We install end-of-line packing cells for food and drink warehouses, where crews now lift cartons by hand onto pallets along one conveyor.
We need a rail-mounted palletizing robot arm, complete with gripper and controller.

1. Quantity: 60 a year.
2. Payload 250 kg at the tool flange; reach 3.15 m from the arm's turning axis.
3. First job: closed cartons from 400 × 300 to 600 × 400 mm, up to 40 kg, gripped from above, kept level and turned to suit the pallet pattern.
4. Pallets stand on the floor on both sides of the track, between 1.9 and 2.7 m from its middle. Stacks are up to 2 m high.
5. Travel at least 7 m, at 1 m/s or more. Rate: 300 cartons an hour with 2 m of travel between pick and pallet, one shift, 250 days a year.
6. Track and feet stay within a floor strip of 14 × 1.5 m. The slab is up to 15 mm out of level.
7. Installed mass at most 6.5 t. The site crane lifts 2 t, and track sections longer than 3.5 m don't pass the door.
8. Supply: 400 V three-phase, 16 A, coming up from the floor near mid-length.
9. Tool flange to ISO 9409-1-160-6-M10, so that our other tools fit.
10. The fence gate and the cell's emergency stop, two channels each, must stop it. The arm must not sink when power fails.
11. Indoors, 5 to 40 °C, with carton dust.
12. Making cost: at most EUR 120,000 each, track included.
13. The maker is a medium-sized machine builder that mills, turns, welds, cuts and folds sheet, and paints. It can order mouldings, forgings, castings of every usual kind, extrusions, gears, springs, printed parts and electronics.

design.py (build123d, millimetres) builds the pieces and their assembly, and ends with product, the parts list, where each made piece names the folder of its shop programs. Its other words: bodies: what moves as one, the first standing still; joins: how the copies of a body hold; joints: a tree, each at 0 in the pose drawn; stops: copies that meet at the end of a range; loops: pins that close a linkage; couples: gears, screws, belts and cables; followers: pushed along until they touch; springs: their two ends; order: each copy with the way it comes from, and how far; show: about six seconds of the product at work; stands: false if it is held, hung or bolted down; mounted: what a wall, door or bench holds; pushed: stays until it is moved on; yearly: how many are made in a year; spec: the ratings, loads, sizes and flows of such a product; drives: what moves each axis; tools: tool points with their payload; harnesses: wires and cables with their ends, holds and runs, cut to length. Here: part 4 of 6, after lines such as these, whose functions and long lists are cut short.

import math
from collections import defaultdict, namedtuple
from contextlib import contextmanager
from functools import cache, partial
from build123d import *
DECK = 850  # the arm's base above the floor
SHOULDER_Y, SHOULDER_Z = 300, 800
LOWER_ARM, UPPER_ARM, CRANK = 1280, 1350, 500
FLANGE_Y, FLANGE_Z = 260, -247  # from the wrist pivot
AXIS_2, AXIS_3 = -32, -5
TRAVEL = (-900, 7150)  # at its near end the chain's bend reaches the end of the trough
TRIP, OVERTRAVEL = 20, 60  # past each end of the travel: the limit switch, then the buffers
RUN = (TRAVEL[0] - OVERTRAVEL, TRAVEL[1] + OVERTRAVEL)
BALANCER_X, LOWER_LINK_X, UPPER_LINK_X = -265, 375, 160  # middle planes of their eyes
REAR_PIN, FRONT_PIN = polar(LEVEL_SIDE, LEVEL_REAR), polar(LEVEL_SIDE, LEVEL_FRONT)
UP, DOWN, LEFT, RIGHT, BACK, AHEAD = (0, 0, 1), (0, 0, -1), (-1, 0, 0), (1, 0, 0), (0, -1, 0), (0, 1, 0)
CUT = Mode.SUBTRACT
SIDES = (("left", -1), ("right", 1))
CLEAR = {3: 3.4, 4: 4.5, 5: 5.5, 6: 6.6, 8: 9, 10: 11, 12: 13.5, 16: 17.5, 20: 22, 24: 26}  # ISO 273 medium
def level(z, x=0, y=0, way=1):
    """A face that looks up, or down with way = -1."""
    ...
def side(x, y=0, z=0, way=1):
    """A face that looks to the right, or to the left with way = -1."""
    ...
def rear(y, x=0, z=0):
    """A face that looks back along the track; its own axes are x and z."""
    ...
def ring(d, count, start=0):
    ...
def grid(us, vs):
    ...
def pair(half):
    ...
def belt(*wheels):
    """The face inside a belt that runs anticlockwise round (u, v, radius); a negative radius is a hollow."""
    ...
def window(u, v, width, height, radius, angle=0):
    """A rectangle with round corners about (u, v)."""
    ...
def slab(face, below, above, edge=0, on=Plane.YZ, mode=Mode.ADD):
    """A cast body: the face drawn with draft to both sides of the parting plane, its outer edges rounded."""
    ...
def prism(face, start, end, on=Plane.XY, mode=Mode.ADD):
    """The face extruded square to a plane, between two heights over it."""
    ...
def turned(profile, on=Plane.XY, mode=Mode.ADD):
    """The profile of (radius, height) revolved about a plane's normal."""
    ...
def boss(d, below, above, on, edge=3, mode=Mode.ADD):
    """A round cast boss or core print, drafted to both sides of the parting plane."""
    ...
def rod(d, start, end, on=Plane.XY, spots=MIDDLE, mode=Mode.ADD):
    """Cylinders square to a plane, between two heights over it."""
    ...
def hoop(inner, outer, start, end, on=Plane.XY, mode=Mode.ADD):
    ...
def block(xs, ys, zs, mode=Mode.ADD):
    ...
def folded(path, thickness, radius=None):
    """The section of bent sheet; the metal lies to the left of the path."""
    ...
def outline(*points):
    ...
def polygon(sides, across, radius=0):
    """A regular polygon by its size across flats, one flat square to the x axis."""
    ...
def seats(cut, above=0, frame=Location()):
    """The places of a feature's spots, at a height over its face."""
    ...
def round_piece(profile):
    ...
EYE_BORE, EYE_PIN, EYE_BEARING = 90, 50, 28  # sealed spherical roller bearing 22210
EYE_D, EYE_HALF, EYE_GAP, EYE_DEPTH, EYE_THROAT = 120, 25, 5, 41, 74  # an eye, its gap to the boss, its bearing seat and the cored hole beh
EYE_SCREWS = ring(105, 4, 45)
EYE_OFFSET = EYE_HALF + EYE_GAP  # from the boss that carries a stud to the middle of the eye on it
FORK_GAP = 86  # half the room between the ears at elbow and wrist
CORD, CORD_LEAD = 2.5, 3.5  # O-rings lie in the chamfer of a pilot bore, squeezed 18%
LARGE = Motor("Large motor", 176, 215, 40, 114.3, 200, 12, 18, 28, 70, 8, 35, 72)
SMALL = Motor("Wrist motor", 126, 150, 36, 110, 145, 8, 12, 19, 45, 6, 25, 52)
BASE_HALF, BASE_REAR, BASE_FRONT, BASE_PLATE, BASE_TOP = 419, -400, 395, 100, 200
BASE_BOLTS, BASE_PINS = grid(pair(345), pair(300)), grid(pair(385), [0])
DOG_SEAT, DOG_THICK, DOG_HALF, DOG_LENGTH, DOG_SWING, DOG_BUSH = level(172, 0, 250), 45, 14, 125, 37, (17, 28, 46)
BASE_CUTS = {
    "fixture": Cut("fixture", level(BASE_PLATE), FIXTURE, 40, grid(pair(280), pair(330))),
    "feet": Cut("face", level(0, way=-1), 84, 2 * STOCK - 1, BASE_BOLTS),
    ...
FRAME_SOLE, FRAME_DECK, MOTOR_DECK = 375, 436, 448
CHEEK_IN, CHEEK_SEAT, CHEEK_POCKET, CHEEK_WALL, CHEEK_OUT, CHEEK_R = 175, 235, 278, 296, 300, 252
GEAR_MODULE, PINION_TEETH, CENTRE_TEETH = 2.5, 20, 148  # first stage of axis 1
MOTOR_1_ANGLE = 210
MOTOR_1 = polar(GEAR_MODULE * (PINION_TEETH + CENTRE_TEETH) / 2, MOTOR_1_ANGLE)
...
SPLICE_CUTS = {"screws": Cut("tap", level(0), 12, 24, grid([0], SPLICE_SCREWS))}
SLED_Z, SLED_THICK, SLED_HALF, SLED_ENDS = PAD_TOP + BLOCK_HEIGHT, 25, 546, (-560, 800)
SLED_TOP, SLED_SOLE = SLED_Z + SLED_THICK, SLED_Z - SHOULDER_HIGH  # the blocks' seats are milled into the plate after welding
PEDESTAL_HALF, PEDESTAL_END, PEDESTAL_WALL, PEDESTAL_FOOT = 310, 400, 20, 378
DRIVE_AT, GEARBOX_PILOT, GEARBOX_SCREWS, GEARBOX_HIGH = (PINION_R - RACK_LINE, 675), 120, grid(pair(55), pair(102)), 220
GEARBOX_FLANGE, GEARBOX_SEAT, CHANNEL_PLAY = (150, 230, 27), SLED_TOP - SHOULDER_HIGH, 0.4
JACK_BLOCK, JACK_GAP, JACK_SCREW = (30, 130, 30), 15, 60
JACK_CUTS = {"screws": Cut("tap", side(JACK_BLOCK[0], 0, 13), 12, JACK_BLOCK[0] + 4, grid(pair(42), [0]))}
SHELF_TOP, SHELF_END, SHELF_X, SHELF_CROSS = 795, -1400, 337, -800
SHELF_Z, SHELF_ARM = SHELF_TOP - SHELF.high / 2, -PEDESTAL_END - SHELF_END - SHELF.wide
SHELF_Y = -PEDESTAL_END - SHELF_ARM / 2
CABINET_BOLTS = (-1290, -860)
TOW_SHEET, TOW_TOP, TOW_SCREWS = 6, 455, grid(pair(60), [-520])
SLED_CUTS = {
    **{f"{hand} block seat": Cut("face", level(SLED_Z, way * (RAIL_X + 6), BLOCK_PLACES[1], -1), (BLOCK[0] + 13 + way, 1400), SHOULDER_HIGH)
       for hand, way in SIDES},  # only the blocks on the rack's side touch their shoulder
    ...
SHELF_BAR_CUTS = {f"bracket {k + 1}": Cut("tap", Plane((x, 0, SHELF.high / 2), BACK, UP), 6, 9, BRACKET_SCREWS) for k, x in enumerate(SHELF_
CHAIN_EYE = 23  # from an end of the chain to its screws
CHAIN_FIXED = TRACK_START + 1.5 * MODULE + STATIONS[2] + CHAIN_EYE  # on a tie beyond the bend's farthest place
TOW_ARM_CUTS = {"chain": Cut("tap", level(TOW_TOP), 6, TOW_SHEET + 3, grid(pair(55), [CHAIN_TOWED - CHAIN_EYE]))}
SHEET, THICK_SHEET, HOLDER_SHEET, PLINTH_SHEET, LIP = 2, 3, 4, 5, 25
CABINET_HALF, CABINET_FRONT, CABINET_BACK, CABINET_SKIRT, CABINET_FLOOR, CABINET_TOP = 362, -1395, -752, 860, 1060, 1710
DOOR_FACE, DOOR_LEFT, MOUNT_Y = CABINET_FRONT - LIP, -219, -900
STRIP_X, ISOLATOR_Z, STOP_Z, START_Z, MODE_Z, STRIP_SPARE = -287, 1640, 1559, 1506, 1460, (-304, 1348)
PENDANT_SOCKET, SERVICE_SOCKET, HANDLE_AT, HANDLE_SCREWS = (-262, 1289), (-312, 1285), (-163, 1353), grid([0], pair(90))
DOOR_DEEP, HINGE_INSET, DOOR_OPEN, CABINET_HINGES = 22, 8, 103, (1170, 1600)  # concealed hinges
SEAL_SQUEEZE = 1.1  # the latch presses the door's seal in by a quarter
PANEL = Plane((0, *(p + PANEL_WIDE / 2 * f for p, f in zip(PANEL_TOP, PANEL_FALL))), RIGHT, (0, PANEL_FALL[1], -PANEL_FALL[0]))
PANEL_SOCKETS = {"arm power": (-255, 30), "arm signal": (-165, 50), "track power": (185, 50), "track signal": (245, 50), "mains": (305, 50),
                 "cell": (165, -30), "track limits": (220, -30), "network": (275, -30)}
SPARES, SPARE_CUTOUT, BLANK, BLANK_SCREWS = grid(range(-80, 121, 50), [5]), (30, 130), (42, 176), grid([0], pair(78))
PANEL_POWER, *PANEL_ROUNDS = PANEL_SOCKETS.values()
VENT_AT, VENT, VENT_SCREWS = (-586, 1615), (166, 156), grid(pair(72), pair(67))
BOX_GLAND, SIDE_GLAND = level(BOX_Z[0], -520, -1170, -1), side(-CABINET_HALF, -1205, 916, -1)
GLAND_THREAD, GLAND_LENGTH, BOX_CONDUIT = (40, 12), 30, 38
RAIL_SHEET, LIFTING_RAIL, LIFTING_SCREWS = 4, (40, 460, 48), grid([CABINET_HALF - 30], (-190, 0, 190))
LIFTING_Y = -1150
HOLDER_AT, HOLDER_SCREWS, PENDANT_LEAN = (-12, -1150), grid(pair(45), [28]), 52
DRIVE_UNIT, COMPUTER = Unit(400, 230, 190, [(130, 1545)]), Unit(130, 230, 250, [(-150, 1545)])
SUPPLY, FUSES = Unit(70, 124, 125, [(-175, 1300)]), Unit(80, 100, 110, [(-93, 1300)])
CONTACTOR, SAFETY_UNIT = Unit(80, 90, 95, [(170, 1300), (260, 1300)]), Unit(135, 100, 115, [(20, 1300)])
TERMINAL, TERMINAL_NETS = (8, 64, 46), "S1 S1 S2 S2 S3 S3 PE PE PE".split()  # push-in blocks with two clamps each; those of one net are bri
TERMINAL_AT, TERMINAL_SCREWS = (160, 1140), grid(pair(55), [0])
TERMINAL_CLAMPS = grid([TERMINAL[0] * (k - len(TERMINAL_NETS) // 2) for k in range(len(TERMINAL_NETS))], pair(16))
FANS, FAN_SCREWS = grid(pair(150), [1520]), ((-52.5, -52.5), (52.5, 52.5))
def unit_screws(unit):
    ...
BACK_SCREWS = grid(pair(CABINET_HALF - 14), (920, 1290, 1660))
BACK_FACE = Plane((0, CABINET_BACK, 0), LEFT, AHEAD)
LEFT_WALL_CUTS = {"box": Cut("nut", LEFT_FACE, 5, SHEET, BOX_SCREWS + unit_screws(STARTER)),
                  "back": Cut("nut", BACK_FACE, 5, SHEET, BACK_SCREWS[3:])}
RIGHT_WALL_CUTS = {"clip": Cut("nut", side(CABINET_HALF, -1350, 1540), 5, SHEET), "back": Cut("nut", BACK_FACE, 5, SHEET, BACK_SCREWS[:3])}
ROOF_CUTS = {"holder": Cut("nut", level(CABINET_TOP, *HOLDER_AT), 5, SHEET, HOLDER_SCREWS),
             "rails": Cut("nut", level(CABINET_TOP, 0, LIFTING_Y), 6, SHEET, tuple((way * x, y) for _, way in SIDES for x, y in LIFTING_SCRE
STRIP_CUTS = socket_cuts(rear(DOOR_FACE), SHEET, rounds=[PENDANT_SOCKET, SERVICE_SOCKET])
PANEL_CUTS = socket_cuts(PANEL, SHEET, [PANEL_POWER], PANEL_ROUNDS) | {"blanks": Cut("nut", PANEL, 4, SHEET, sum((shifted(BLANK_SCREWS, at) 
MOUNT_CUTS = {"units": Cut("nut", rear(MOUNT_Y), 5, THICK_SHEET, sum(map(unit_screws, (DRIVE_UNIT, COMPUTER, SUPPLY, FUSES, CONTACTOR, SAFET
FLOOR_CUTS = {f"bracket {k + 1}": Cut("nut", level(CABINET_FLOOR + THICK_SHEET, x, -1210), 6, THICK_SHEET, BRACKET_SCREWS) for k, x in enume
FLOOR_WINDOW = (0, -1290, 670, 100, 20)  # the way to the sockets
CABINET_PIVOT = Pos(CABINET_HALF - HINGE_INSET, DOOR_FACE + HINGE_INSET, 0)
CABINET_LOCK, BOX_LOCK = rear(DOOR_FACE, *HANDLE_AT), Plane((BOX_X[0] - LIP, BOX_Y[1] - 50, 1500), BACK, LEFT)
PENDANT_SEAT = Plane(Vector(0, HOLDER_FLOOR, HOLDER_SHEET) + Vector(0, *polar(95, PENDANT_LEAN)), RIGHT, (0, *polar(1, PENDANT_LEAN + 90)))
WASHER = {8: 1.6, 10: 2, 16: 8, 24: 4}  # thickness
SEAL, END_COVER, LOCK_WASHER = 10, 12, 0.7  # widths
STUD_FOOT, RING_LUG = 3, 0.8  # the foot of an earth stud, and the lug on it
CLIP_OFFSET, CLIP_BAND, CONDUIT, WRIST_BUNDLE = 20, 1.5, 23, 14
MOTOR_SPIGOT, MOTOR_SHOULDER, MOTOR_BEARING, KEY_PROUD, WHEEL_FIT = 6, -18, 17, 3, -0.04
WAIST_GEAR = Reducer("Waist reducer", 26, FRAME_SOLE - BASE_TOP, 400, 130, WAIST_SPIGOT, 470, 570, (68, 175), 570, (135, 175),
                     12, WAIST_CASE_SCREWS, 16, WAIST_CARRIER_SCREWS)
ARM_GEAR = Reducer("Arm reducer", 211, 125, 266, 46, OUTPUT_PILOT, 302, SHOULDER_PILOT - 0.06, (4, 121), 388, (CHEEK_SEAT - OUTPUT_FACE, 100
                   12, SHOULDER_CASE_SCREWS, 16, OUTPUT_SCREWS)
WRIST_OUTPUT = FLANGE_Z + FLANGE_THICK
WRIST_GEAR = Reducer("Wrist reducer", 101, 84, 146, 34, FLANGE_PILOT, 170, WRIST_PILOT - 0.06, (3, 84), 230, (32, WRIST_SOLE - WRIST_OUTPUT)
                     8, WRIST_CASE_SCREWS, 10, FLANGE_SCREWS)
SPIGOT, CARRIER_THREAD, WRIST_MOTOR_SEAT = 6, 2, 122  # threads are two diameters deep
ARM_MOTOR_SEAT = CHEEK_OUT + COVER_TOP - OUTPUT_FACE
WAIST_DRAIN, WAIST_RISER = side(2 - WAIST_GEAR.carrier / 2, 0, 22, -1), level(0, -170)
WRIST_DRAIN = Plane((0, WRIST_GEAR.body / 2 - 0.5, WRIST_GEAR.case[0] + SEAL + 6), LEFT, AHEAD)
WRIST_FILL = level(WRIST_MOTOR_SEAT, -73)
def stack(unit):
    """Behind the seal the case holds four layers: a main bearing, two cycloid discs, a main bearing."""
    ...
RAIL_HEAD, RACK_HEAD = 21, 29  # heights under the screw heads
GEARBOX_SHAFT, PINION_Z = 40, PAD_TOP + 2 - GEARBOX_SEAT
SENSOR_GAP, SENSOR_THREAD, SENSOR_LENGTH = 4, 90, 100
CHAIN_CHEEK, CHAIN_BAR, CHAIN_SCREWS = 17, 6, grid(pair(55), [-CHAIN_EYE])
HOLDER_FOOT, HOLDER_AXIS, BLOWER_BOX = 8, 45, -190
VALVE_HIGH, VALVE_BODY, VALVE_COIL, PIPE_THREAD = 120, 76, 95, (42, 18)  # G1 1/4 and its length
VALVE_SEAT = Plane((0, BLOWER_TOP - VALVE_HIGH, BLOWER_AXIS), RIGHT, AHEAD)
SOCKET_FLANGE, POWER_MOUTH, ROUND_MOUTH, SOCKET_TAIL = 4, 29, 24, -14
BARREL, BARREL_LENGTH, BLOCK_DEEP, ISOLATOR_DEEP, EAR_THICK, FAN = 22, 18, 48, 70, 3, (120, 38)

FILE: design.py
def make_start_button():
    return round_piece([(0, -BARREL_LENGTH), (BARREL / 2, -BARREL_LENGTH), (BARREL / 2, 0), (14.5, 0), (14, 10), (11.5, 10), (11.5, 12), (0, 12.5)])


def make_mode_switch():
    with BuildPart() as switch:
        prism(window(0, 0, 48, 48, 3), 0, 3)
        rod(BARREL, -BARREL_LENGTH, 0)
        boss(30, 0, 16, Plane.XY, 2)
        prism(window(0, 26, 22, 26, 7), -1.2, 1.2, Plane.YZ)  # key
    return switch.part


def contact_block(wide, high, deep):
    with BuildPart() as contacts:
        prism(window(0, 0, wide, high, 3), -SHEET - deep, -SHEET)
        rod(BARREL, -BARREL_LENGTH - 3, 0, mode=CUT)
    return contacts.part


SPINDLE, CAM_FACE, CAM_THICK, HINGE_PIN = 12, -LIP - SHEET - 0.8, 4, 5


def spindle():
    rod(SPINDLE - 0.1, CAM_FACE, 4)
    rod(SPINDLE + 4, -BARREL_LENGTH - 2, -BARREL_LENGTH - 0.1)
    block(pair(4), pair(4), (CAM_FACE - CAM_THICK + 0.3, CAM_FACE))
    rod(5, CAM_FACE - CAM_THICK, CAM_FACE + 10, mode=CUT)


def make_cam(reach):
    """The tongue on the square of a latch's spindle; it reaches 11 mm or more behind the frame's lip."""
    with BuildPart() as cam:
        prism(window(-reach / 2 + 5, 0, reach + 10, 18, 6), CAM_FACE - CAM_THICK, CAM_FACE)
        block(pair(4), pair(4), (CAM_FACE - CAM_THICK, CAM_FACE), CUT)
    return cam.part


def make_handle_plate():
    with BuildPart() as plate:
        slab(window(0, 0, 36, 226, 12), 0, 14, 3, Plane.XY)
        rod(BARREL, -BARREL_LENGTH, 0)
        rod(SPINDLE, -BARREL_LENGTH, 14, mode=CUT)
        rod(5, 0, 11, spots=HANDLE_SCREWS, mode=CUT)
    return plate.part


def make_handle():
    with BuildPart() as handle:
        slab(window(0, -8, 24, 190, 10), 0, 12, 5, level(14.2))
        rod(SPINDLE - 0.1, 0, 15)
        spindle()
    return handle.part


def make_hinge_arm():
    """It reaches round the door's edge, which stops on it."""
    wall = HINGE_INSET - SHEET
    with BuildPart() as arm:
        prism(outline((0, -2.5), (0, 2.5), (-19, 2.5), (-19, 22), (wall, 22), (wall, 50), (wall - 4, 50), (wall - 4, 27), (-24, 27), (-24, -2.5)), -25, 0)
        rod(10, -25, 0)
        rod(HINGE_PIN - 0.1, 0, 18)
    return arm.part


def make_hinge_eye():
    with BuildPart() as eye:
        block((-30, 0), (SHEET - HINGE_INSET, -3), (0.1, 20))
        rod(10, 0.1, 20)
        rod(HINGE_PIN, 0, 20, mode=CUT)
    return eye.part


def make_box_lock():
    return round_piece([(SPINDLE / 2, -BARREL_LENGTH), (BARREL / 2, -BARREL_LENGTH), (BARREL / 2, 0), (14, 0), (13, 4), (9, 4), (9, 1), (SPINDLE / 2, 1)])


def make_lock_insert():
    with BuildPart() as insert:
        spindle()
        rod(SPINDLE + 4, 1.1, 4)
        block(pair(1), pair(9), (2, 4), CUT)
    return insert.part

def make_edge_guard():
    x, y, wide, deep, radius = FLOOR_WINDOW
    with BuildPart() as guard:
        prism(window(x, y, wide + 12, deep + 12, radius + 6), -1.5, THICK_SHEET + 1.5)
        prism(window(x, y, wide + 14, deep + 14, radius), 0, THICK_SHEET, mode=CUT)
        prism(window(*FLOOR_WINDOW), 0, THICK_SHEET)
        prism(window(x, y, wide - 4, deep - 4, radius - 2), -1.5, THICK_SHEET + 1.5, mode=CUT)
    return guard.part


def make_door_seal():
    wide, high = CABINET_HALF - DOOR_LEFT + 3, CABINET_TOP - CABINET_FLOOR
    face = rear(CABINET_FRONT, CABINET_HALF - wide / 2, CABINET_FLOOR + high / 2)
    with BuildPart() as seal:
        prism(window(0, 0, wide, high, 3), -SEAL_SQUEEZE, LIP - DOOR_DEEP, face)
        prism(window(0, 0, wide - 20, high - 20, 3), -SEAL_SQUEEZE, LIP - DOOR_DEEP, face, CUT)
    return seal.part


def make_conduit_gland():
    with BuildPart() as gland:
        rod(GLAND_THREAD[0], -GLAND_THREAD[1], 0)
        prism(polygon(6, 48), 0, 8)
        rod(47, 8, GLAND_LENGTH)
        rod(30, -GLAND_THREAD[1], 4, mode=CUT)
        rod(BOX_CONDUIT, 4, GLAND_LENGTH, mode=CUT)
    return gland.part


def make_gland_nut():
    with BuildPart() as nut:
        prism(polygon(6, 46), -SHEET - 6, -SHEET)
        rod(GLAND_THREAD[0], -SHEET - 6, 0, mode=CUT)
    return nut.part


def make_lock_ring():
    with BuildPart() as nut:
        prism(polygon(6, 27), -SHEET - 5, -SHEET)
        rod(BARREL, -SHEET - 5, 0, mode=CUT)
    return nut.part


def make_louvre():
    with BuildPart() as louvre:
        slab(window(0, 0, *VENT, 5), 0, 14, 2, Plane.XY)
        for v in range(-66, 60, 10):
            prism(outline((v + 7, 0), (v + 13, 0), (v + 6, 14), (v, 14)), -66, 66, Plane.YZ, CUT)
        rod(4, 0, 9, spots=VENT_SCREWS, mode=CUT)
    return louvre.part


def make_fan():
    with BuildPart() as fan:
        prism(window(0, 0, FAN[0], FAN[0], 6), -SHEET - FAN[1], -SHEET)
        hoop(48, FAN[0] - 5, -SHEET - FAN[1], -SHEET, mode=CUT)
        for angle in (45, 135):
            prism(window(0, 0, FAN[0], 6, 1, angle), -SHEET - 4, -SHEET)
        rod(4, -SHEET - 10, 0, spots=FAN_SCREWS, mode=CUT)
    return fan.part


def make_unit(unit):
    """A cased unit with two mounting ears, cooling slots in its top, and a step for the terminals along its lower edge."""
    with BuildPart() as case:
        prism(window(0, 0, unit.wide, unit.high, 3), 0, unit.deep)
        prism(window(0, 0, unit.wide - 10, unit.high + 34, 5), 0, EAR_THICK)
        block(pair(unit.wide / 2), (-unit.high / 2, 22 - unit.high / 2), (unit.deep - 14, unit.deep), CUT)
        for z in range(20, unit.deep - 20, 16):
            block(pair(unit.wide / 2 - 8), (unit.high / 2 - 3, unit.high / 2), (z, z + 6), CUT)
        rod(CLEAR[5], 0, EAR_THICK, spots=grid([0], pair(unit.high / 2 + 9)), mode=CUT)
    return case.part


def make_terminal_strip():
    """Its blocks stand on a 35 mm top-hat rail, EN 60715."""
    wide, high, deep = TERMINAL
    with BuildPart() as strip:
        prism(folded([(-17.5, 6.5), (-13.5, 6.5), (-13.5, 0), (13.5, 0), (13.5, 6.5), (17.5, 6.5)], 1, 0.8), *pair(65), Plane.YZ)
        for x, _ in TERMINAL_CLAMPS[::2]:
            prism(window(x, 0, wide - 0.2, high, 1), 7, deep)
        rod(5, deep - 2, deep, spots=TERMINAL_CLAMPS, mode=CUT)
        rod(CLEAR[5], 0, 1, spots=TERMINAL_SCREWS, mode=CUT)
    return strip.part


PENDANT_THICK, SCREEN, JOYSTICK, PENDANT_STOP = 46, (-22, 4, 146, 112), (108, 2), (96, 66)


def make_pendant():
    with BuildPart() as pendant:
        slab(belt((-100, -55, 30), (70, -60, 25), (*JOYSTICK, 56), (84, 58, 32), (-100, 58, 30)), 0, PENDANT_THICK, 11, Plane.XY)
        prism(window(*SCREEN, 3), PENDANT_THICK - 4, PENDANT_THICK, mode=CUT)
        turned([(0, -14), (20, -14), (30, 0), (0, 0)], level(PENDANT_THICK, *JOYSTICK), CUT)
        turned([(0, -14), (12, -14), (5, 0), (5, 10), (12, 14), (11, 22), (0, 24)], level(PENDANT_THICK, *JOYSTICK))
        rod(13, 0, 1.5, level(PENDANT_THICK), (*grid([64], range(-54, 55, 18)), (82, -42), (100, -40), (82, 40)))  # keys
        rod(12.6, -10, 0, spots=grid(pair(35), [0]))
    return pendant.part


def make_pendant_screen():
    with BuildPart() as screen:
        prism(window(*SCREEN, 3), PENDANT_THICK - 4, PENDANT_THICK - 2)
    return screen.part


def make_pendant_stop():
    return round_piece([(0, 0), (9, 0), (9, 7), (15, 8), (15, 14), (11, 17), (0, 18)])


# ---------------------------------------------------------------- where the links stand
ROBOT = Pos(0, 0, DECK)
DOG = ROBOT * DOG_SEAT.location
SHOULDER = ROBOT * Pos(0, SHOULDER_Y, SHOULDER_Z)
LOWER = SHOULDER * Rot(-AXIS_2, 0, 0)
CRANKED = SHOULDER * Rot(-AXIS_3, 0, 0)
ELBOW = Pos((LOWER * Pos(0, 0, LOWER_ARM)).position)
UPPER = ELBOW * Rot(-AXIS_3, 0, 0)
WRIST = Pos((UPPER * Pos(0, UPPER_ARM, 0)).position)
ROD = Pos((CRANKED * Pos(0, -CRANK, 0)).position) * Rot(-AXIS_2, 0, 0)
LINK_1 = SHOULDER * Pos(LOWER_LINK_X, *REAR_PIN) * Rot(90 - AXIS_2, 0, 0)
LINK_2 = ELBOW * Pos(UPPER_LINK_X, *FRONT_PIN) * Rot(-AXIS_3, 0, 0)
TOOL = WRIST * Pos(0, FLANGE_Y, FLANGE_Z)

BALANCER = ELBOW * Plane((BALANCER_X, 0, 0), LEFT, -BALANCER_SPAN).location
BALANCER_END = BALANCER * Pos(0, 0, BALANCER_SPAN.length)
TRACK_DRIVE = Pos(*DRIVE_AT, GEARBOX_SEAT)
JACK = Pos(*DRIVE_AT, SLED_TOP) * Pos(GEARBOX_FLANGE[0] / 2 + JACK_GAP, 0, 0)
WRIST_DRIVE = WRIST * Pos(0, FLANGE_Y, WRIST_OUTPUT)
HERE, TURNED, FLIPPED = Location(), Rot(0, 0, 180), Rot(180, 0, 0)
MOTORS = {"axis 1": ROBOT * Pos(*MOTOR_1, MOTOR_DECK) * Rot(0, 0, -90),
          "axis 2": SHOULDER * side(-CHEEK_OUT - COVER_TOP, way=-1).location * TURNED,
          "axis 3": SHOULDER * side(CHEEK_OUT + COVER_TOP).location,
          "axis 4": WRIST_DRIVE * Pos(0, 0, WRIST_MOTOR_SEAT) * TURNED,
          "track": TRACK_DRIVE * Pos(0, 0, GEARBOX_HIGH) * Rot(0, 0, 90)}
PENDANT = Pos(*HOLDER_AT, CABINET_TOP) * PENDANT_SEAT.location
HOSE_CLAMPS = [(LINK_1 * rear(y).location, "lower link") for y in CLAMP_PLACES] + [(LINK_2 * rear(UPPER_CLAMP).location, "upper link")]


# ---------------------------------------------------------------- assembly
# Each copy is listed once, in the order in which it is fitted, with its place, its body and what holds it.
PLACES, BODIES, JOINS, ORDER = defaultdict(list), defaultdict(list), [], [[]]


def heading(place, way=UP):
    """A direction of a placed piece, in the product's frame."""
    return [round(c, 6) + 0.0 for c in (place * Pos(*way)).position - place.position]


def point(place, *at):
    return [round(c, 3) + 0.0 for c in (place * Pos(*at or (0, 0, 0))).position]


def listed(name, place, body, **joins):
    PLACES[name].append(place)
    copy = f"{name}-{len(PLACES[name])}"
    if body:
        BODIES[body].append(copy)
    for kind, others in joins.items():
        JOINS.extend([copy, other, kind] for other in ([others] if isinstance(others, str) else others))
    return copy


def place_of(copy):
    name, _, number = copy.rpartition("-")
    return PLACES[name][int(number) - 1]


def step(copies, way=UP, travel=80, path=None):
    ORDER[-1].append({"put": copies, "path": path} if path else {"put": copies, "from": way, "travel": travel})
    return copies


def put(name, place, body, way=UP, travel=80, **joins):
    """Fits one copy, which comes from a direction of its own."""
    return step([listed(name, place, body, **joins)], heading(place, way), travel)[0]


@contextmanager
def aside(name, way, travel):
    """A group that is built on the bench and then fitted as one."""
    ORDER.append([])
    yield
    steps = ORDER.pop()
    ORDER[-1].append({"group": name, "steps": steps})
    step(["@" + name], way, travel)


def stretch_on(name, place, body):
    """A ring that is opened out to go into its groove."""
    ORDER[-1].append({"put": [listed(name, place, body)], "in_place": "opened"})


def screw(places, body, d, length, kind="Cap", travel=0):
    step([listed(f"{kind} screw M{d}x{length}", place, body) for place in places], heading(places[0]), travel or length + 15)


def bolt(cut, frame, body, grip, length, kind="Cap"):
    """Screws into the tapped holes of a feature, through what is grip thick."""
    screw(seats(cut, grip, frame), body, cut.d, length, kind)


def at_spots(place, spots, above=0):
    return [place * Pos(u, v, above) for u, v in spots]


def fit_bracket(cut, frame, body, name="Cable bracket", inward=False):
    """inward: its leg reaches into the link through an opening."""
    seat = frame * cut.face.location
    bracket, = step([listed(name, seat * Pos(0, 0, BRACKET_SHEET) * FLIPPED if inward else seat, body)], heading(seat), 100 if inward else 12)
    bolt(cut, frame, body, BRACKET_SHEET, 12)
    return bracket


def fit_stud(seat, host, body):
    """A welded earth stud; the lug lies between its toothed washer and its nut."""
    stud = put("Earth stud", seat, body, travel=15, weld=host)
    put("Lock washer M6", seat * Pos(0, 0, STUD_FOOT), body, travel=15)
    put("Nut M6", seat * Pos(0, 0, STUD_FOOT + LOCK_WASHER + RING_LUG), body, travel=15)
    return stud


def clinch(cuts, sheet, body):
    for cut in cuts.values():
        places = [seat * FLIPPED for seat in seats(cut, -cut.depth, place_of(sheet))]
        step([listed(f"Clinch nut M{cut.d}", place, body, press=sheet) for place in places], heading(places[0]), 10)


def put_sheet(name, cuts, place, body, way=UP, travel=80, **joins):
    """Fits a sheet piece once its nuts are pressed in."""
    with aside(f"{name.lower()} and nuts", heading(place, way), travel):
        sheet = put(name, place, body, **joins)
        clinch(cuts, sheet, body)
    return sheet


def fit_motor(axis, motor, body, wheel, seat=0):
    """The motor goes on with its gear wheel on the keyed shaft; seat is its face over the wheel's origin."""
    place = MOTORS[axis]
    shaft = Pos(place.position) * Rot(0, 0, MOTOR_1_ANGLE + 180 / PINION_TEETH) if axis == "axis 1" else place
    with aside(f"{axis} motor", heading(place), 170):
        parts = [listed(f"{motor.name} {part}", place, body) for part in ("case", "stator", "brake", "resolver", "cover")]
        parts += [listed(f"{motor.name} bearing", place * Pos(0, 0, z), body) for z in (0, motor.length - MOTOR_BEARING)]
        rotor = step([*parts, listed(f"{motor.name} rotor", shaft, f"{axis} rotor")])[-1]
        # Gears are shrunk on hot and the track's gearbox has a clamping hub, so no force goes through the motor's bearings
        put(wheel, shaft * Pos(0, 0, -seat), f"{axis} rotor", DOWN, press=rotor)
    screw(at_spots(place, ring(motor.circle, 4, 45), motor.flange), body, motor.screw, 35 if motor is LARGE else 25)


def reducer_parts(unit, place, case, carrier, output=None):
    (_, bearings, discs), output = stack(unit), output or place
    return [listed(f"{unit.name} case", place, case), listed(f"{unit.name} seal", place, case), listed(f"{unit.name} carrier", output, carrier),
            *[listed(f"{unit.name} bearing", place * Pos(0, 0, z), case) for z in bearings],
            *[listed(f"{unit.name} disc", output * Pos(0, 0, z), carrier) for z in discs]]


def fit_link_stud(face, host, body, boss_thick, washer=True):
    put("Link stud", face, body, press=host)
    if washer:
        put("Thrust washer", face, body)
    back = face * Pos(0, 0, -boss_thick) * FLIPPED
    put("Stud retainer", back, body, travel=30)
    screw([back * Pos(0, 0, RETAINER_THICK)], body, 12, 35 if boss_thick <= TRIANGLE_BOSS else 50, "Flat")


def fit_eye_bearing(middle, housing, outer, inner):
    return step([listed("Eye bearing outer ring", middle, outer, press=housing), listed("Eye bearing inner ring", middle, inner)], heading(middle))[1]


def close_eye(face, outer, inner):
    """The lock nut on a stud, and the cap over it."""
    put("Lock nut M45", face * Pos(0, 0, EYE_NUT - EYE_TOP), inner, travel=30)
    put("Eye cap", face * FLIPPED, outer, DOWN, 30)
    screw(at_spots(face, EYE_SCREWS, EYE_CAP_THICK), outer, 5, 16, "Button")


def fit_hub_bearing(cut, frame, housing, outer, inner, sealed=True):
    seat, mouth = seats(cut, -cut.depth, frame)[0], seats(cut, -1, frame)[0]
    step([listed("Hub bearing outer ring", seat, outer, press=housing), listed("Hub bearing inner ring", seat, inner)], heading(seat))
    if sealed:
        put("Hub seal", mouth * FLIPPED, outer, DOWN, press=housing)


def fit_socket(name, place, body):
    socket = put(name, place, body, travel=30)
    screw(at_spots(place, POWER_SCREWS if name == "Power socket" else ROUND_SCREWS, SOCKET_FLANGE), body, 4, 10)
    return socket


NAMED = {}  # copies that the wiring refers to


def build_track():
    middles = [Pos(0, TRACK_START + MODULE * (k + 0.5), 0) for k in range(MODULES)]
    limits = {0: SLED_ENDS[0] + RUN[0], MODULES - 1: SLED_ENDS[1] + RUN[1]}
    flags = [SENSORS["limit"] + end + way * (TRIP + FLAG[1] / 2) for end, way in zip(TRAVEL, (-1, 1))]
    for k, middle in enumerate(middles):
        halves = {-1: middle * TURNED, 1: middle}
        with aside(f"track module {k + 1}", UP, 400):
            beams = {way: listed("Beam", half, "track") for way, half in halves.items()}
            step(list(beams.values()))
            for way, half in halves.items():
                step([listed("Beam sleeve", half * side(BEAM_IN, y, TIE_Z).location, "track", weld=beams[way]) for y in STATIONS], (way, 0, 0), 170)
            step([listed("Cross tie", middle * Pos(0, y, 0), "track", weld=beams.values()) for y in STATIONS], UP, 260)
            pads = {way: [put(name, Pos(0, y, 0) * halves[way], "track", weld=beams[way]) for y in PAD_PLACES] for way, name in ((-1, "Rack pad"), (1, "Rail pad"))}
            for y in flags:
                if abs(y - middle.position.Y) < MODULE / 2:
                    put("Limit flag", Pos(SENSOR_X, y, PAD_TOP), "track", weld=pads[1][y > middle.position.Y])
            if k == 1:
                NAMED["track earths"] = [fit_stud(side(-BEAM_IN, y, TIE_Z).location, beams[-1], "track") for y in (1500, 1620)]
            step([listed("Foot bracket", halves[way] * Pos(0, y, 0), "track", weld=beams[way]) for way in halves for y in STATIONS], UP, 260)
            ends = [end for end in (-1, 1) if 0 <= k + end < MODULES]
            step([listed("Splice block", middle * Pos(way * SPLICE_X, end * (MODULE / 2 - SPLICE_Y), SPLICE_Z), "track", weld=beams[way]) for way in halves for end in ends], DOWN, 140)
            if k in limits:
                end = -ends[0]
                step([listed("Beam cap", middle * Plane((way * BEAM_X, end * MODULE / 2, BEAM_Z), RIGHT, (0, end, 0)).location, "track", weld=beams[way]) for way in halves], (0, end, 0))
                face = limits[k] + end * BUFFER_REACH
                for way, turn in ((-1, TURNED), (1, HERE)):
                    put("Buffer post", Pos(0, face + end * BUFFER_POST / 2, 0) * turn, "track", weld=pads[way][1])
                    seat = Plane((way * BUFFER_AT[0], face, BUFFER_AT[1]), RIGHT, (0, -end, 0)).location
                    put("Buffer", seat, "track", travel=110)
                    for nut in (seat, seat * Pos(0, 0, -BUFFER_POST) * FLIPPED):
                        put("Lock nut M45", nut, "track", travel=170)
            feet = [half * Pos(FOOT_X, y, 0) for half in halves.values() for y in STATIONS]
            step([listed("Levelling foot", foot, "track") for foot in feet], DOWN)
            step([listed("Nut M24", foot * Pos(0, 0, FOOT_Z + FOOT_THICK), "track") for foot in feet], UP, 40)
    splices = [middle * Pos(x, MODULE / 2, SPLICE_Z) for middle in middles[:-1] for x in pair(SPLICE_X)]
    step([listed("Splice plate", splice, "track") for splice in splices], UP, 40)
    screw([seat for splice in splices for y in pair(SPLICE_Y) for seat in seats(SPLICE_CUTS["screws"], SPLICE_SHEET, splice * Pos(0, y, 0))], "track", 12, 35)
    for k, middle in enumerate(middles):
        if k in limits:
            put("Trough", middle * Pos(0, 0, TIE_TOP), "track", travel=200)
            continue
        with aside(f"trough {k + 1} and bars", UP, 200):
            put("Glide trough", middle * Pos(0, 0, TIE_TOP), "track")
            for turn in (TURNED, HERE):
                bars = [middle * Pos(0, y, TIE_TOP + GLIDE_Z) * turn * Pos(TROUGH_HALF - TROUGH_SHEET, 0, 0) for y in GLIDE_PLACES if middle.position.Y + y > CHAIN_FIXED]
                step([listed("Glide bar", bar, "track") for bar in bars], UP, 120)
                screw([bar * side(TROUGH_SHEET, y).location for bar in bars for y in GLIDE_SCREWS], "track", 6, 10, "Button")
    ties = [tie for tie in PLACES["Cross tie"] if tie.position.Y != CHAIN_FIXED - CHAIN_EYE]
    washers = [seat for tie in ties for seat in seats(TIE_CUTS["trough"], TROUGH_SHEET, tie)]
    step([listed("Lock washer M6", seat, "track") for seat in washers], UP, 15)  # their teeth earth the troughs
    screw([seat * Pos(0, 0, LOCK_WASHER) for seat in washers], "track", 6, 10, "Button")
    for k, middle in enumerate(middles):
        rails = [listed("Rail" if k else "Short rail", middle * Pos(x, MODULE / 2 - RAIL_LAP, PAD_TOP), "track") for x in pair(RAIL_X)]
        step(rails, *((AHEAD, MODULE) if k in limits else ()))  # the end rails slide under their posts
        put("Rack", middle * TURNED, "track")
        screw([place_of(rail) * Pos(0, -y - RAIL_PITCH / 2, RAIL_HEAD) for rail in rails for y in range(0, MODULE if k else MODULE - RAIL_LAP, RAIL_PITCH)], "track", 12, 40)
        screw([seat for y in PAD_PLACES for seat in seats(RACK_PAD_CUTS["rack"], RACK_HEAD, middle * Pos(0, y, 0) * TURNED)], "track", 10, 45)
        for y in BLOCK_PLACES * (k == 1):
            step([listed("Guide block", Pos(x, y, PAD_TOP), "carriage") for x in pair(RAIL_X)], AHEAD, TRACK_START + (k + 1) * MODULE - y + BLOCK[1])
    return middles


def build_carriage():
    on = "carriage"
    with aside("carriage frame", UP, 200):
        plate = put("Carriage plate", HERE, on)
        ends = step([listed("Pedestal end", place, on, weld=plate) for place in (HERE, TURNED)])
        sides = step([listed("Pedestal side", place, on, weld=[plate, *ends]) for place in (HERE, TURNED)], UP, 450)
        gussets = step([listed("Pedestal gusset", place * Pos(x, -PEDESTAL_END, SLED_TOP), on, weld=[plate, end]) for place, end in zip((HERE, TURNED), ends) for x in pair(SHELF_X)], UP, 450)
        arms = step([listed("Shelf arm", Pos(x, SHELF_Y, SHELF_Z), on, weld=[ends[0], gusset]) for x, gusset in zip(pair(SHELF_X), gussets)], UP, 140)
        bar = put("Shelf bar", Pos(0, SHELF_CROSS, SHELF_Z), on, travel=120, weld=arms)
        front = put("Shelf front", Pos(0, SHELF_END + SHELF.wide / 2, SHELF_Z), on, BACK, weld=arms)
        for _, way in SIDES:
            put("Shelf cap", side(way * (SHELF_X + SHELF.wide / 2 - SHELF_CAP), SHELF_END + SHELF.wide / 2, SHELF_Z, way).location, on, weld=front)
        deck = put("Deck", HERE, on, weld=ends + sides)
        put("Jack block", JACK, on, weld=plate)
        step([listed(name, place, on, press=deck) for name, place in zip(("Guide pin", "Diamond pin"), at_spots(ROBOT, BASE_PINS, -25))])
        NAMED["carriage earths"] = [fit_stud(rear(-PEDESTAL_END, -270, 487).location, ends[0], on), fit_stud(rear(SHELF_CROSS - SHELF_BAR.wide / 2, 0, SHELF_Z).location, bar, on)]
        step([listed("Track gearbox case", TRACK_DRIVE, on), listed("Track gearbox output", TRACK_DRIVE, "track pinion")], UP, 120)
        put("Track pinion", TRACK_DRIVE, "track pinion", DOWN)
        shaft_end = TRACK_DRIVE * Pos(0, 0, PINION_Z) * FLIPPED
        put("Washer M16", shaft_end, "track pinion", travel=20)
        screw([shaft_end * Pos(0, 0, WASHER[16])], "track pinion", 16, 35)
    screw(seats(SLED_CUTS["blocks"]), on, 12, 45)
    for k, seat in enumerate(seats(JACK_CUTS["screws"], 0, JACK), 1):  # the mesh is set on the rack, and only then is the flange screwed down
        with aside(f"jack screw {k} and nut", RIGHT, 70):
            screw([seat * Pos(0, 0, JACK_SCREW - JACK_BLOCK[0] - JACK_GAP)], on, 12, JACK_SCREW, "Hexagon")
            put("Nut M12", seat, on, DOWN)
    bolt(SLED_CUTS["gearbox screws"], HERE, on, GEARBOX_FLANGE[2], 45)
    fit_motor("track", LARGE, on, "Track gearbox input", GEARBOX_HIGH)
    for name, y in SENSORS.items():
        put(f"{name.capitalize()} sensor", Pos(SENSOR_X, y, PAD_TOP + SENSOR_GAP), on, travel=100)
        put("Sensor nut", Pos(SENSOR_X, y, SLED_TOP), on, travel=30)
    put("Tow arm", HERE, on)
    bolt(SLED_CUTS["tow arm"], HERE, on, TOW_SHEET, 20)
    NAMED["carriage tie"] = fit_bracket(SLED_CUTS["bracket"], HERE, on)
    NAMED["shelf ties"] = [fit_bracket(cut, Pos(0, SHELF_CROSS, SHELF_Z), on) for cut in SHELF_BAR_CUTS.values()]
    ORDER[-1].append({"put": [listed("Chain lower run", HERE, "track"), listed("Chain upper run", HERE, on)], "in_place": "threaded"})
    bolt(TOW_ARM_CUTS["chain"], HERE, on, CHAIN_BAR, 12)
    bolt(TIE_CUTS["trough"], Pos(0, CHAIN_FIXED - CHAIN_EYE, 0), "track", TROUGH_SHEET + CHAIN_BAR, 16)

def build_waist():
    frame = put("Frame", ROBOT, "frame")
    put("Cable tube", ROBOT, "frame", travel=260, press=frame)
    fit_link_stud(ROBOT * FRAME_CUTS["balancer stud"].face.location, frame, "frame", -BALANCER_BOSS - CHEEK_IN, washer=False)
    fit_link_stud(ROBOT * FRAME_CUTS["link stud"].face.location, frame, "frame", LOWER_LINK_X - EYE_OFFSET - CHEEK_POCKET)
    put("Stop pin", ROBOT * FRAME_CUTS["stop pin"].face.location, "frame", travel=280, press=frame)
    for face in SIDE_PLUGS:
        put("Taper plug", ROBOT * face.location, "frame", travel=30)
    for (hand, way), name in zip(SIDES, ("Arm stop", "Crank stop")):
        holes = FRAME_CUTS[f"{hand} stop dowels"]
        (first, second), span = seats(holes, -DOWEL_SEAT, ROBOT), Vector(holes.spots[1]) - Vector(holes.spots[0])
        in_line = Rot(0, 0, math.degrees(math.atan2(span.Y, span.X)))
        step([listed("Stop dowel", first, "frame", press=frame), listed("Stop diamond pin", second * in_line, "frame", press=frame)], (-way, 0, 0), 50)
        put(name, SHOULDER, "frame", (-way, 0, 0))
        bolt(FRAME_CUTS[f"{hand} stop"], ROBOT, "frame", BOW_THICK, 90)
        for seat in bow_dampers(way):
            put("Damper", SHOULDER * seat.location, "frame", travel=30)
    step([listed("Tall damper", seat, "frame") for seat in seats(FRAME_CUTS["dampers"], 0, ROBOT)], heading(LEDGE.location), 30)
    put("Hole plug", ROBOT * FRAME_CUTS["spare hole"].face.location, "frame", travel=20, press=frame)
    NAMED["frame ties"] = [fit_bracket(FRAME_CUTS[f"bracket {k + 1}"], ROBOT, "frame", "Cable bracket" if k else "Cable tongue") for k in range(len(FRAME_BRACKETS))]
    place = ROBOT * Pos(0, 0, BASE_TOP)
    put("Oil plug", ROBOT * FRAME_CUTS["oil plug"].face.location, "frame", travel=30)
    put("Waist O-ring", ROBOT * Pos(0, 0, FRAME_SOLE + CORD / 2), "frame", DOWN, 240)
    step([*reducer_parts(WAIST_GEAR, place, "frame", "carriage"), listed("Waist reducer tube seal", place, "carriage"),
          listed("Waist reducer centre gear", place * Rot(0, 0, MOTOR_1_ANGLE), "centre gear")], DOWN, 240)
    put("Oil plug", place * WAIST_DRAIN.location, "carriage", travel=30)
    screw(seats(FRAME_CUTS["waist screws"], WAIST_GEAR.length - WAIST_GEAR.flange_z[0], ROBOT), "frame", 12, 60)
    with aside("base and dog", DOWN, 80):
        put("Base", ROBOT, "carriage")
        put("Dog bush", DOG, "carriage")
        put("Stop dog", DOG, "stop dog")
        put("Washer M16", DOG * Pos(0, 0, DOG_BUSH[2]), "carriage")
        bolt(BASE_CUTS["dog"], ROBOT, "carriage", DOG_BUSH[2] + WASHER[16], 80)
    screw(seats(BASE_CUTS["reducer screws"], 0, ROBOT), "carriage", 16, 60)
    NAMED["base tie"] = fit_bracket(BASE_CUTS["bracket"], ROBOT, "carriage", "Cable tongue")
    put("Motor O-ring", MOTORS["axis 1"] * Pos(0, 0, -CORD / 2), "frame")
    fit_motor("axis 1", LARGE, "frame", "Waist pinion")


def build_shoulder():
    with aside("lower arm and crank", heading(Rot(13, 0, 0)), 600):  # between the dampers
        arm = put("Lower arm", LOWER, "lower arm")
        fit_eye_bearing(seats(LOWER_ARM_CUTS["lug seat"], -4 - EYE_BEARING / 2, LOWER)[0], arm, "lower arm", "crank")
        put("Damper", LOWER * DAMPER_SEAT.location, "lower arm")
        NAMED["foot tie"] = fit_bracket(LOWER_ARM_CUTS["lower bracket"], LOWER, "lower arm", "Cable tongue", inward=True)
        put("Cable strap", LOWER * UPPER_BRACKET.location, "lower arm")
        bolt(LOWER_ARM_CUTS["upper bracket"], LOWER, "lower arm", BRACKET_SHEET, 12)
        with aside("crank and journal", RIGHT, 60):
            crank = put("Crank", CRANKED, "crank")
            put("Crank journal", CRANKED * CRANK_CUTS["journal"].face.location, "crank", press=crank)
    for (hand, way), axis, link, turned_with in zip(SIDES, ("axis 2", "axis 3"), ("lower arm", "crank"), (LOWER, CRANKED)):
        output = side(way * OUTPUT_FACE, way=way).location
        cheek = ROBOT * FRAME_CUTS[f"{hand} cheek"].face.location
        put("Reducer O-ring", SHOULDER * side(way * (CHEEK_SEAT - CORD / 2), way=way).location, "frame")
        step(reducer_parts(ARM_GEAR, SHOULDER * output, "frame", link, turned_with * output), (way, 0, 0), 180)
        bolt(FRAME_CUTS[f"{hand} reducer screws"], ROBOT, "frame", ARM_GEAR.flange_z[1] - ARM_GEAR.flange_z[0], 45)
        screw(at_spots(turned_with * output, OUTPUT_SCREWS, ARM_GEAR.length), link, 16, 150)
        put("Cover O-ring", cheek * Pos(0, 0, -CORD / 2), "frame")
        put("Gear cover", cheek, "frame")
        bolt(FRAME_CUTS[f"{hand} cover screws"], ROBOT, "frame", COVER_BOSS, 50)
        for name, seat in zip(("Drain coupling", "Oil plug"), seats(GEAR_COVER_CUTS["plugs"], 0, cheek)[::way]):
            put(name, seat, "frame", travel=30)
        put("Motor O-ring", MOTORS[axis] * Pos(0, 0, -CORD / 2), "frame")
        fit_motor(axis, LARGE, "frame", "Arm reducer input gear", ARM_MOTOR_SEAT)


def build_elbow():
    across = Plane.YZ.location
    with aside("upper arm and bearings", heading(LOWER), 300):
        arm = put("Upper arm", UPPER, "upper arm")
        for hand, _ in SIDES:
            fit_hub_bearing(UPPER_ARM_CUTS[f"{hand} elbow seat"], UPPER, arm, "upper arm", "lower arm")
            fit_hub_bearing(UPPER_ARM_CUTS[f"{hand} wrist seat"], UPPER, arm, "upper arm", "wrist")
        NAMED["elbow tie"] = fit_bracket(UPPER_ARM_CUTS["bracket"], UPPER, "upper arm", inward=True)
    put("Elbow shaft", ELBOW * across, "lower arm", DOWN, 450)
    put("Shim", ELBOW * side(ELBOW_EAR).location, "lower arm", travel=140)
    put("Elbow sleeve", ELBOW * across, "lower arm", travel=230)
    eyes = [(ROD * side(0, 0, z).location, body) for z, body in ((0, "crank"), (LOWER_ARM, "upper arm"))]
    with aside("parallel rod and bearings", heading(CRANKED, BACK), 200):
        link = put("Parallel rod", ROD, "parallel rod")
        for eye, body in eyes:
            fit_eye_bearing(eye, link, "parallel rod", body)
            for face in (eye, eye * FLIPPED):
                put("Rod cap", face, "parallel rod")
                screw(seats(ROD_CAP_CUTS["screws"], 0, face), "parallel rod", 5, 16, "Flat")
    for eye, body in eyes:
        put("Rod pin", eye, body, DOWN, 190)
        put("Rod sleeve", eye, body)
        put("Lock nut M45", eye * Pos(0, 0, ROD_SEAT + SLEEVE_FLANGE), body, travel=30)


def build_wrist():
    across = WRIST * Plane.YZ.location
    with aside("wrist unit", AHEAD, 250):
        housing = put("Wrist housing", WRIST, "wrist")
        fit_link_stud(WRIST * WRIST_CUTS["link stud"].face.location, housing, "wrist", UPPER_LINK_X - EYE_OFFSET - FORK_GAP)
        step(reducer_parts(WRIST_GEAR, WRIST_DRIVE, "wrist", "flange"), DOWN, 100)
        bolt(WRIST_CUTS["reducer screws"], WRIST, "wrist", WRIST_GEAR.flange_z[1] - WRIST_GEAR.flange_z[0], 45)
        for port in (WRIST_DRAIN, WRIST_FILL):
            put("Small oil plug", WRIST_DRIVE * port.location, "wrist", travel=20)
        put("Wrist O-ring", MOTORS["axis 4"] * Pos(0, 0, -CORD / 2), "wrist")
        fit_motor("axis 4", SMALL, "wrist", "Wrist reducer input gear", WRIST_MOTOR_SEAT)
        flange = put("Tool flange", TOOL, "flange", DOWN)
        screw(seats(TOOL_FLANGE_CUTS["screws"], -TOOL_FLANGE_CUTS["screw heads"].depth, TOOL), "flange", 10, 35)
        put("Tool dowel", TOOL * Pos(*TOOL_DOWEL[0], TOOL_PIN_SEAT) * FLIPPED, "flange", press=flange)
    put("Wrist shaft", across, "wrist", DOWN, 300)
    put("Shim", WRIST * side(WRIST_EAR).location, "wrist")
    put("Wrist sleeve", across, "wrist", travel=100)
    put("Lock nut M55", across * Pos(0, 0, WRIST_EAR + SLEEVE_FLANGE), "wrist")


def fit_link(name, place, shape, inners):
    """Pushes a levelling link on from the right; gives the faces of its eyes."""
    faces = [place * link_cuts(*shape)[f"{end} face"].face.location for end in ("first", "second")]
    with aside(f"{name.lower()} and bearings", RIGHT, 80):
        link = put(name, place, name.lower())
        for face, inner in zip(faces, inners):
            fit_eye_bearing(face * Pos(0, 0, EYE_BEARING / 2 - EYE_DEPTH), link, name.lower(), inner)
    return [(face, name.lower(), inner) for face, inner in zip(faces, inners)]


def build_levelling():
    eyes = fit_link("Upper link", LINK_2, UPPER_LINK, ("triangle", "wrist"))
    with aside("triangle and studs", RIGHT, 160):
        triangle = put("Triangle", ELBOW, "triangle")
        fit_hub_bearing(TRIANGLE_CUTS["inner seat"], ELBOW, triangle, "triangle", "lower arm")
        for name in ("rear stud", "front stud"):
            fit_link_stud(ELBOW * TRIANGLE_CUTS[name].face.location, triangle, "triangle", TRIANGLE_BOSS)
    put("Triangle spacer", ELBOW * Plane.YZ.location, "lower arm", travel=110)
    fit_hub_bearing(TRIANGLE_CUTS["outer seat"], ELBOW, triangle, "triangle", "lower arm", sealed=False)
    put("Lock nut M55", ELBOW * side(TRIANGLE_NUT).location, "lower arm")
    put("End cover", ELBOW * side(TRIANGLE_HUB[1]).location, "triangle", press=triangle)
    for eye in eyes + fit_link("Lower link", LINK_1, LOWER_LINK, ("frame", "triangle")):
        close_eye(*eye)


def build_balancer():
    can, pull = "balancer housing", "balancer rod"
    faces = [place * BALANCER_EYE_CUTS["eye face"].face.location for place in (BALANCER, BALANCER_END)]
    bearing = Pos(0, 0, EYE_BEARING / 2 - EYE_DEPTH)
    with aside("balancer", LEFT, 120):
        tube = put("Balancer tube", BALANCER, can)
        head = put("Balancer head", BALANCER, can, DOWN, weld=tube)
        fit_eye_bearing(faces[0] * bearing, put("Head eye", BALANCER, can, DOWN, weld=head), can, "lower arm")
        with aside("spring pack", heading(BALANCER), 700):
            put("Pull rod", BALANCER_END, pull)
            put("Spring piston", BALANCER_END, pull, DOWN)
            put("Lock nut M45", BALANCER_END * Pos(0, 0, PISTON_NUT) * FLIPPED, pull)
            for name in ("Inner spring", "Outer spring"):
                put(name, BALANCER * Pos(0, 0, SPRING_FLOOR - SPRING_FITTED), None, travel=760)
            with aside("balancer guide and bushes", heading(BALANCER), 450):
                guide = put("Balancer guide", BALANCER, can)
                for z, way in ((GLAND.start, DOWN), (GLAND.outside[-1][1] - BUSH_LENGTH, UP)):
                    put("Rod bush", BALANCER * Pos(0, 0, z), can, way, press=guide)
                put("Spring guide", BALANCER, can, DOWN, 100, press=guide)
            fit_eye_bearing(faces[1] * bearing, put("Rod eye", BALANCER_END, pull), pull, "frame")
        screw(seats(CAN_CUTS["lock"], CAN_LOCK_LENGTH - (BALANCER_D - NECK_D) / 2, BALANCER), can, CAN_LOCK, CAN_LOCK_LENGTH, "Set")
    close_eye(faces[0], can, "lower arm")
    close_eye(faces[1], pull, "frame")
    step([listed("Jack plug", seat, can) for seat in seats(HEAD_CUTS["jacks"], 0, BALANCER)], heading(BALANCER, DOWN), 20)


def card_place(card):
    return ROBOT * Plane(PLATE_FACE.from_local_coords((*card.at, -STANDOFF)), LEFT, AHEAD).location


def build_connector_plate():
    on, face = "carriage", ROBOT * PLATE_FACE.location
    with aside("connector plate and boards", BACK, 80):
        plate = put("Connector plate", ROBOT, on)
        clinch(CONNECTOR_PLATE_CUTS, plate, on)
        NAMED["base earth"] = fit_stud(face * Pos(*BASE_EARTH, -PLATE_SHEET) * FLIPPED, plate, on)
        cards, buttons = (MEASURING_BOARD, BRAKE_BOARD), at_spots(face, shifted(BRAKE_BUTTONS, BRAKE_BOARD.at))
        step([listed("Standoff", seat * FLIPPED, on, press=plate) for card in cards for seat in at_spots(face, shifted(card_holes(card), card.at))], BACK, 20)
        put("Measuring board", card_place(MEASURING_BOARD), on)
        with aside("brake board and buttons", AHEAD, 80):
            board = put("Brake board", card_place(BRAKE_BOARD), on)
            step([listed("Release button", seat, on, solder=board) for seat in buttons], BACK, 20)
        screw([seat for card in cards for seat in at_spots(card_place(card), card_holes(card), BOARD)], on, 3, 8, "Button")
        step([listed("Button boot", seat, on) for seat in buttons], BACK, 20)
        NAMED["base power"] = fit_socket("Power socket", face * Pos(*BASE_POWER), on)
        NAMED["base signal"] = fit_socket("Round socket", face * Pos(*BASE_SIGNAL), on)
    bolt(BASE_CUTS["plate screws"], ROBOT, on, PLATE_SHEET, 12)


def dress_arm():
    for name, cut, frame, body in (("Conduit clip", UPPER_ARM_CUTS["clips"], UPPER, "upper arm"), ("Cable clip", WRIST_CUTS["clip"], WRIST, "wrist")):
        step([listed(name, seat, body) for seat in seats(cut, 0, frame)], LEFT)
        bolt(cut, frame, body, 2 * CLIP_BAND, 12)
    put_sheet("Hose standoff", HOSE_STANDOFF_CUTS, LINK_2, "upper link")
    bolt(STANDOFF_SEAT, LINK_2, "upper link", STANDOFF_SHEET, 20)
    put("Hose holder", LINK_2 * HOSE_STANDOFF_CUTS["holder"].face.location, "upper link")
    bolt(HOSE_STANDOFF_CUTS["holder"], LINK_2, "upper link", HOLDER_FOOT, 16)
    for place, link in HOSE_CLAMPS:
        for half in (place, place * FLIPPED):
            put("Hose clamp", half, link, AHEAD)
            step([listed("Washer M8", seat, link) for seat in seats(HOSE_CLAMP_CUTS["screws"], 0, half)], heading(half, AHEAD), 20)
        screw(seats(HOSE_CLAMP_CUTS["screws"], WASHER[8], place), link, 8, 110)
        nuts = seats(HOSE_CLAMP_CUTS["screws"], WASHER[8], place * FLIPPED)
        step([listed("Nut M8", nut, link) for nut in nuts], heading(nuts[0]), 30)
    put("Blower plate", ROBOT, "frame", RIGHT)
    bolt(FRAME_CUTS["blower plate"], ROBOT, "frame", BLOWER_SHEET, 25)
    put("Blower", ROBOT * BLOWER_SEAT.location, "frame")
    bolt(BLOWER_PLATE_CUTS["blower"], ROBOT, "frame", BLOWER_SHEET, 20)
    port = place_of("Blower-1") * VALVE_SEAT.location
    valve = put("Vacuum valve", port, "frame", travel=30)
    put("Valve cuff", place_of(valve) * Pos(0, 0, VALVE_HIGH), "frame", clamp=valve)


def build_gripper():
    on = "flange"
    stretch_on("Flange seal", TOOL * Pos(0, 0, TOOL_FLANGE.grooves[0][1]), on)
    with aside("swivel", DOWN, 80):
        spacer = put("Tool spacer", TOOL, on)
        stretch_on("Spacer seal", TOOL * Pos(0, 0, TOOL_SPACER.grooves[0][1]), on)
        swivel, sole = put("Swivel ring", TOOL, "wrist"), TOOL * Pos(0, 0, SWIVEL_SOLE)
        step([listed("Swivel bearing outer ring", sole, "wrist", press=swivel), listed("Swivel bearing inner ring", sole, on, press=spacer)], DOWN, 40)
        stretch_on("Spiral ring", sole * Pos(0, 0, -SPIRAL_RING[2]), on)
    put("Spigot grommet", TOOL * SWIVEL_RING_CUTS["elbow"].face.location, "wrist", travel=30, press=swivel)
    put("Vacuum switch", TOOL * SWIVEL_RING_CUTS["switch"].face.location, "wrist", travel=30)
    with aside("hose elbow", RIGHT, 40):
        spigot = put("Hose spigot", TOOL, "wrist")
        put("Swivel stay", WRIST, "wrist", travel=120, weld=spigot)
    bolt(WRIST_CUTS["stay"], WRIST, "wrist", STAY_SHEET, 16)
    put("Hose cuff", TOOL * Pos(SPIGOT_X, 0, SPIGOT_TOP), "wrist", clamp=spigot)
    with aside("gripper box", DOWN, 80):
        hood = put("Gripper hood", TOOL, on)
        ends = [TOOL * Pos(0, y, 0) for y in pair(HOOD_END_Y)]
        step([listed("Gripper end", end, on, weld=hood) for end in ends], DOWN, 200)
    step([listed("Washer M10", seat, on) for seat in seats(TOOL_FLANGE_CUTS["tool screws"], SPACER + HOOD_SHEET, TOOL)], DOWN, 200)
    screw(seats(TOOL_FLANGE_CUTS["tool screws"], SPACER + HOOD_SHEET + WASHER[10], TOOL), on, 10, 80, travel=260)
    put("Gripper gasket", TOOL, on, DOWN)
    plate = put("Suction plate", TOOL, on, DOWN)
    screw([seat for end in ends for seat in seats(HOOD_END_CUTS["screws"], GRIPPER_SOLE - SUCTION_TOP + SUCTION_SHEET, end)], on, 6, 16)
    put("Foam pad", TOOL, on, DOWN, glue=plate)


def fit_unit(name, unit, face):
    NAMED[name] = step([listed(name, place, "carriage") for place in at_spots(face.location, unit.places)], heading(face.location), 100)
    screw(at_spots(face.location, unit_screws(unit), EAR_THICK), "carriage", 5, 10, "Button")


def weld_hinges(name, pivot, heights, host, body, way):
    step([listed(name, pivot * Pos(0, 0, z), body, weld=host) for z in heights], heading(pivot, way), 50)


@contextmanager
def door(name, pivot, heights, body):
    """A door is finished on the bench, moved in with its cam beside the lip, and lowered onto its pins."""
    with aside(f"{name.lower()} and latch", UP, 0):
        leaf = put(name, HERE, body)
        weld_hinges("Hinge eye", pivot, heights, leaf, body, AHEAD)
        NAMED[f"{name.lower()} earth"] = fit_stud(pivot * Plane((-70, SHEET - HINGE_INSET, heights[0] + 190), LEFT, AHEAD).location, leaf, body)
        yield
    step(ORDER[-1].pop()["put"], path=[heading(pivot, move) for move in ((0, 0, 22), (16, 0, 0), (0, -80, 0))])


def fit_cam(name, lock, body):
    put(name, lock.location, body, DOWN, 20)
    screw([lock.offset(CAM_FACE - CAM_THICK).location * FLIPPED], body, 5, 10, "Button")


def fit_door_post(name, pivot, heights, wall):
    weld_hinges("Hinge arm", pivot, heights, wall, "carriage", LEFT)
    NAMED[name] = fit_stud(pivot * Plane((HINGE_INSET - SHEET, 70, heights[0] + 190), BACK, LEFT).location, wall, "carriage")


def fit_gland(face):
    put("Conduit gland", face.location, "carriage", travel=30)
    put("Gland nut", face.location, "carriage", DOWN, 20)

def build_cabinet():
    on, front = "carriage", rear(DOOR_FACE).location
    floor = put("Cabinet floor", HERE, on)
    clinch(FLOOR_CUTS, floor, on)
    NAMED["floor earths"] = [fit_stud(Pos(x, -1040, CABINET_FLOOR + THICK_SHEET), floor, on) for x in (310, 270)]
    walls = [put_sheet("Left wall", LEFT_WALL_CUTS, HERE, on, LEFT, weld=floor)]
    inner = [floor, put_sheet("Mounting plate", MOUNT_CUTS, HERE, on, RIGHT, weld=walls), put_sheet("Socket panel", PANEL_CUTS, HERE, on, RIGHT, weld=walls)]
    walls.append(put_sheet("Right wall", RIGHT_WALL_CUTS, HERE, on, RIGHT, weld=inner))
    fit_door_post("cabinet earth", CABINET_PIVOT, CABINET_HINGES, walls[1])
    for x, turn, wall in zip(pair(SHELF_X), (TURNED, HERE), walls):
        plinth = put("Plinth", Pos(0, sum(CABINET_BOLTS) / 2, SHELF_TOP) * turn, on, DOWN, weld=wall)
        step([listed("Weld nut M10", Pos(x, y, SHELF_TOP + PLINTH_SHEET) * Rot(0, 0, 90), on, weld=plinth) for y in CABINET_BOLTS], UP, 20)
    roof = put_sheet("Cabinet roof", ROOF_CUTS, HERE, on, weld=walls)
    strip = put_sheet("Operator strip", STRIP_CUTS, HERE, on, BACK, weld=[walls[0], roof])
    NAMED["outer earth"] = fit_stud(level(CABINET_FLOOR, 0, -960, -1).location, floor, on)
    fit_gland(SIDE_GLAND)
    step([listed("Blanking plate", place, on) for place in at_spots(PANEL.location, SPARES)], heading(PANEL.location), 20)
    bolt(PANEL_CUTS["blanks"], HERE, on, SHEET, 10)
    ORDER[-1].append({"put": [listed("Edge guard", Pos(0, 0, CABINET_FLOOR), on)], "in_place": "wound"})  # a strip that is pressed on round the edge
    NAMED["floor ties"] = [fit_bracket(cut, HERE, on) for cut in FLOOR_CUTS.values()]
    for name, at in PANEL_SOCKETS.items():
        NAMED[name] = fit_socket("Power socket" if at == PANEL_POWER else "Round socket", PANEL.location * Pos(*at), on)
    for name, place in (("pendant", front * Pos(*PENDANT_SOCKET)), ("service", front * Pos(*SERVICE_SOCKET))):
        NAMED[name] = fit_socket("Round socket", place, on)
    put("Socket cap", place_of(NAMED["service"]), on, travel=30, press=NAMED["service"])
    put("Hole plug", front * Pos(*STRIP_SPARE), on, travel=20, press=strip)
    put("Stop collar", front * Pos(STRIP_X, STOP_Z), on)
    for name, z in (("Isolator knob", ISOLATOR_Z), ("Stop button", STOP_Z), ("Start button", START_Z), ("Mode switch", MODE_Z)):
        put(name, front * Pos(STRIP_X, z), on)
        NAMED[name], = step([listed("Isolator" if z == ISOLATOR_Z else "Contact block", front * Pos(STRIP_X, z), on)], path=[[0, 40, 0], [200, 0, 0], [0, -200, 0]])
    for name, unit in (("Drive unit", DRIVE_UNIT), ("Computer", COMPUTER), ("Power supply", SUPPLY), ("Fuse module", FUSES), ("Safety unit", SAFETY_UNIT), ("Contactor", CONTACTOR)):
        fit_unit(name, unit, rear(MOUNT_Y))
    rail, = step([listed("Terminal strip", rear(MOUNT_Y, *TERMINAL_AT).location, on)], path=[[0, -140, 0], [0, 0, 80], [0, -420, 0]])
    screw(at_spots(place_of(rail), TERMINAL_SCREWS, 1), on, 5, 10, "Button")
    build_box()
    with aside("back and fans", AHEAD, 80):
        put("Cabinet back", HERE, on)
        for place in at_spots(BACK_FACE.location, FANS, SHEET):
            put("Fan", place, on, DOWN)
            screw(at_spots(place, FAN_SCREWS), on, 4, 10)
    screw(at_spots(BACK_FACE.location, BACK_SCREWS, SHEET), on, 5, 10, "Button")
    with door("Cabinet door", CABINET_PIVOT, CABINET_HINGES, on):
        step([listed("Handle plate", CABINET_LOCK.location, on), listed("Handle", CABINET_LOCK.location, "cabinet latch")], BACK)
        screw(at_spots(CABINET_LOCK.location * FLIPPED, HANDLE_SCREWS, SHEET), on, 5, 10, "Button")
        fit_cam("Cabinet cam", CABINET_LOCK, "cabinet latch")
        put("Door seal", HERE, on, AHEAD, glue="Cabinet door-1")
    put("Lead clip", RIGHT_WALL_CUTS["clip"].face.location, on)
    bolt(RIGHT_WALL_CUTS["clip"], HERE, on, 2 * CLIP_BAND, 10, "Button")
    step([listed("Lifting rail", Pos(0, LIFTING_Y, CABINET_TOP) * turn, on) for turn in (TURNED, HERE)])
    bolt(ROOF_CUTS["rails"], HERE, on, RAIL_SHEET, 12)
    put("Pendant holder", Pos(*HOLDER_AT, CABINET_TOP), on)
    bolt(ROOF_CUTS["holder"], HERE, on, HOLDER_SHEET, 10, "Button")
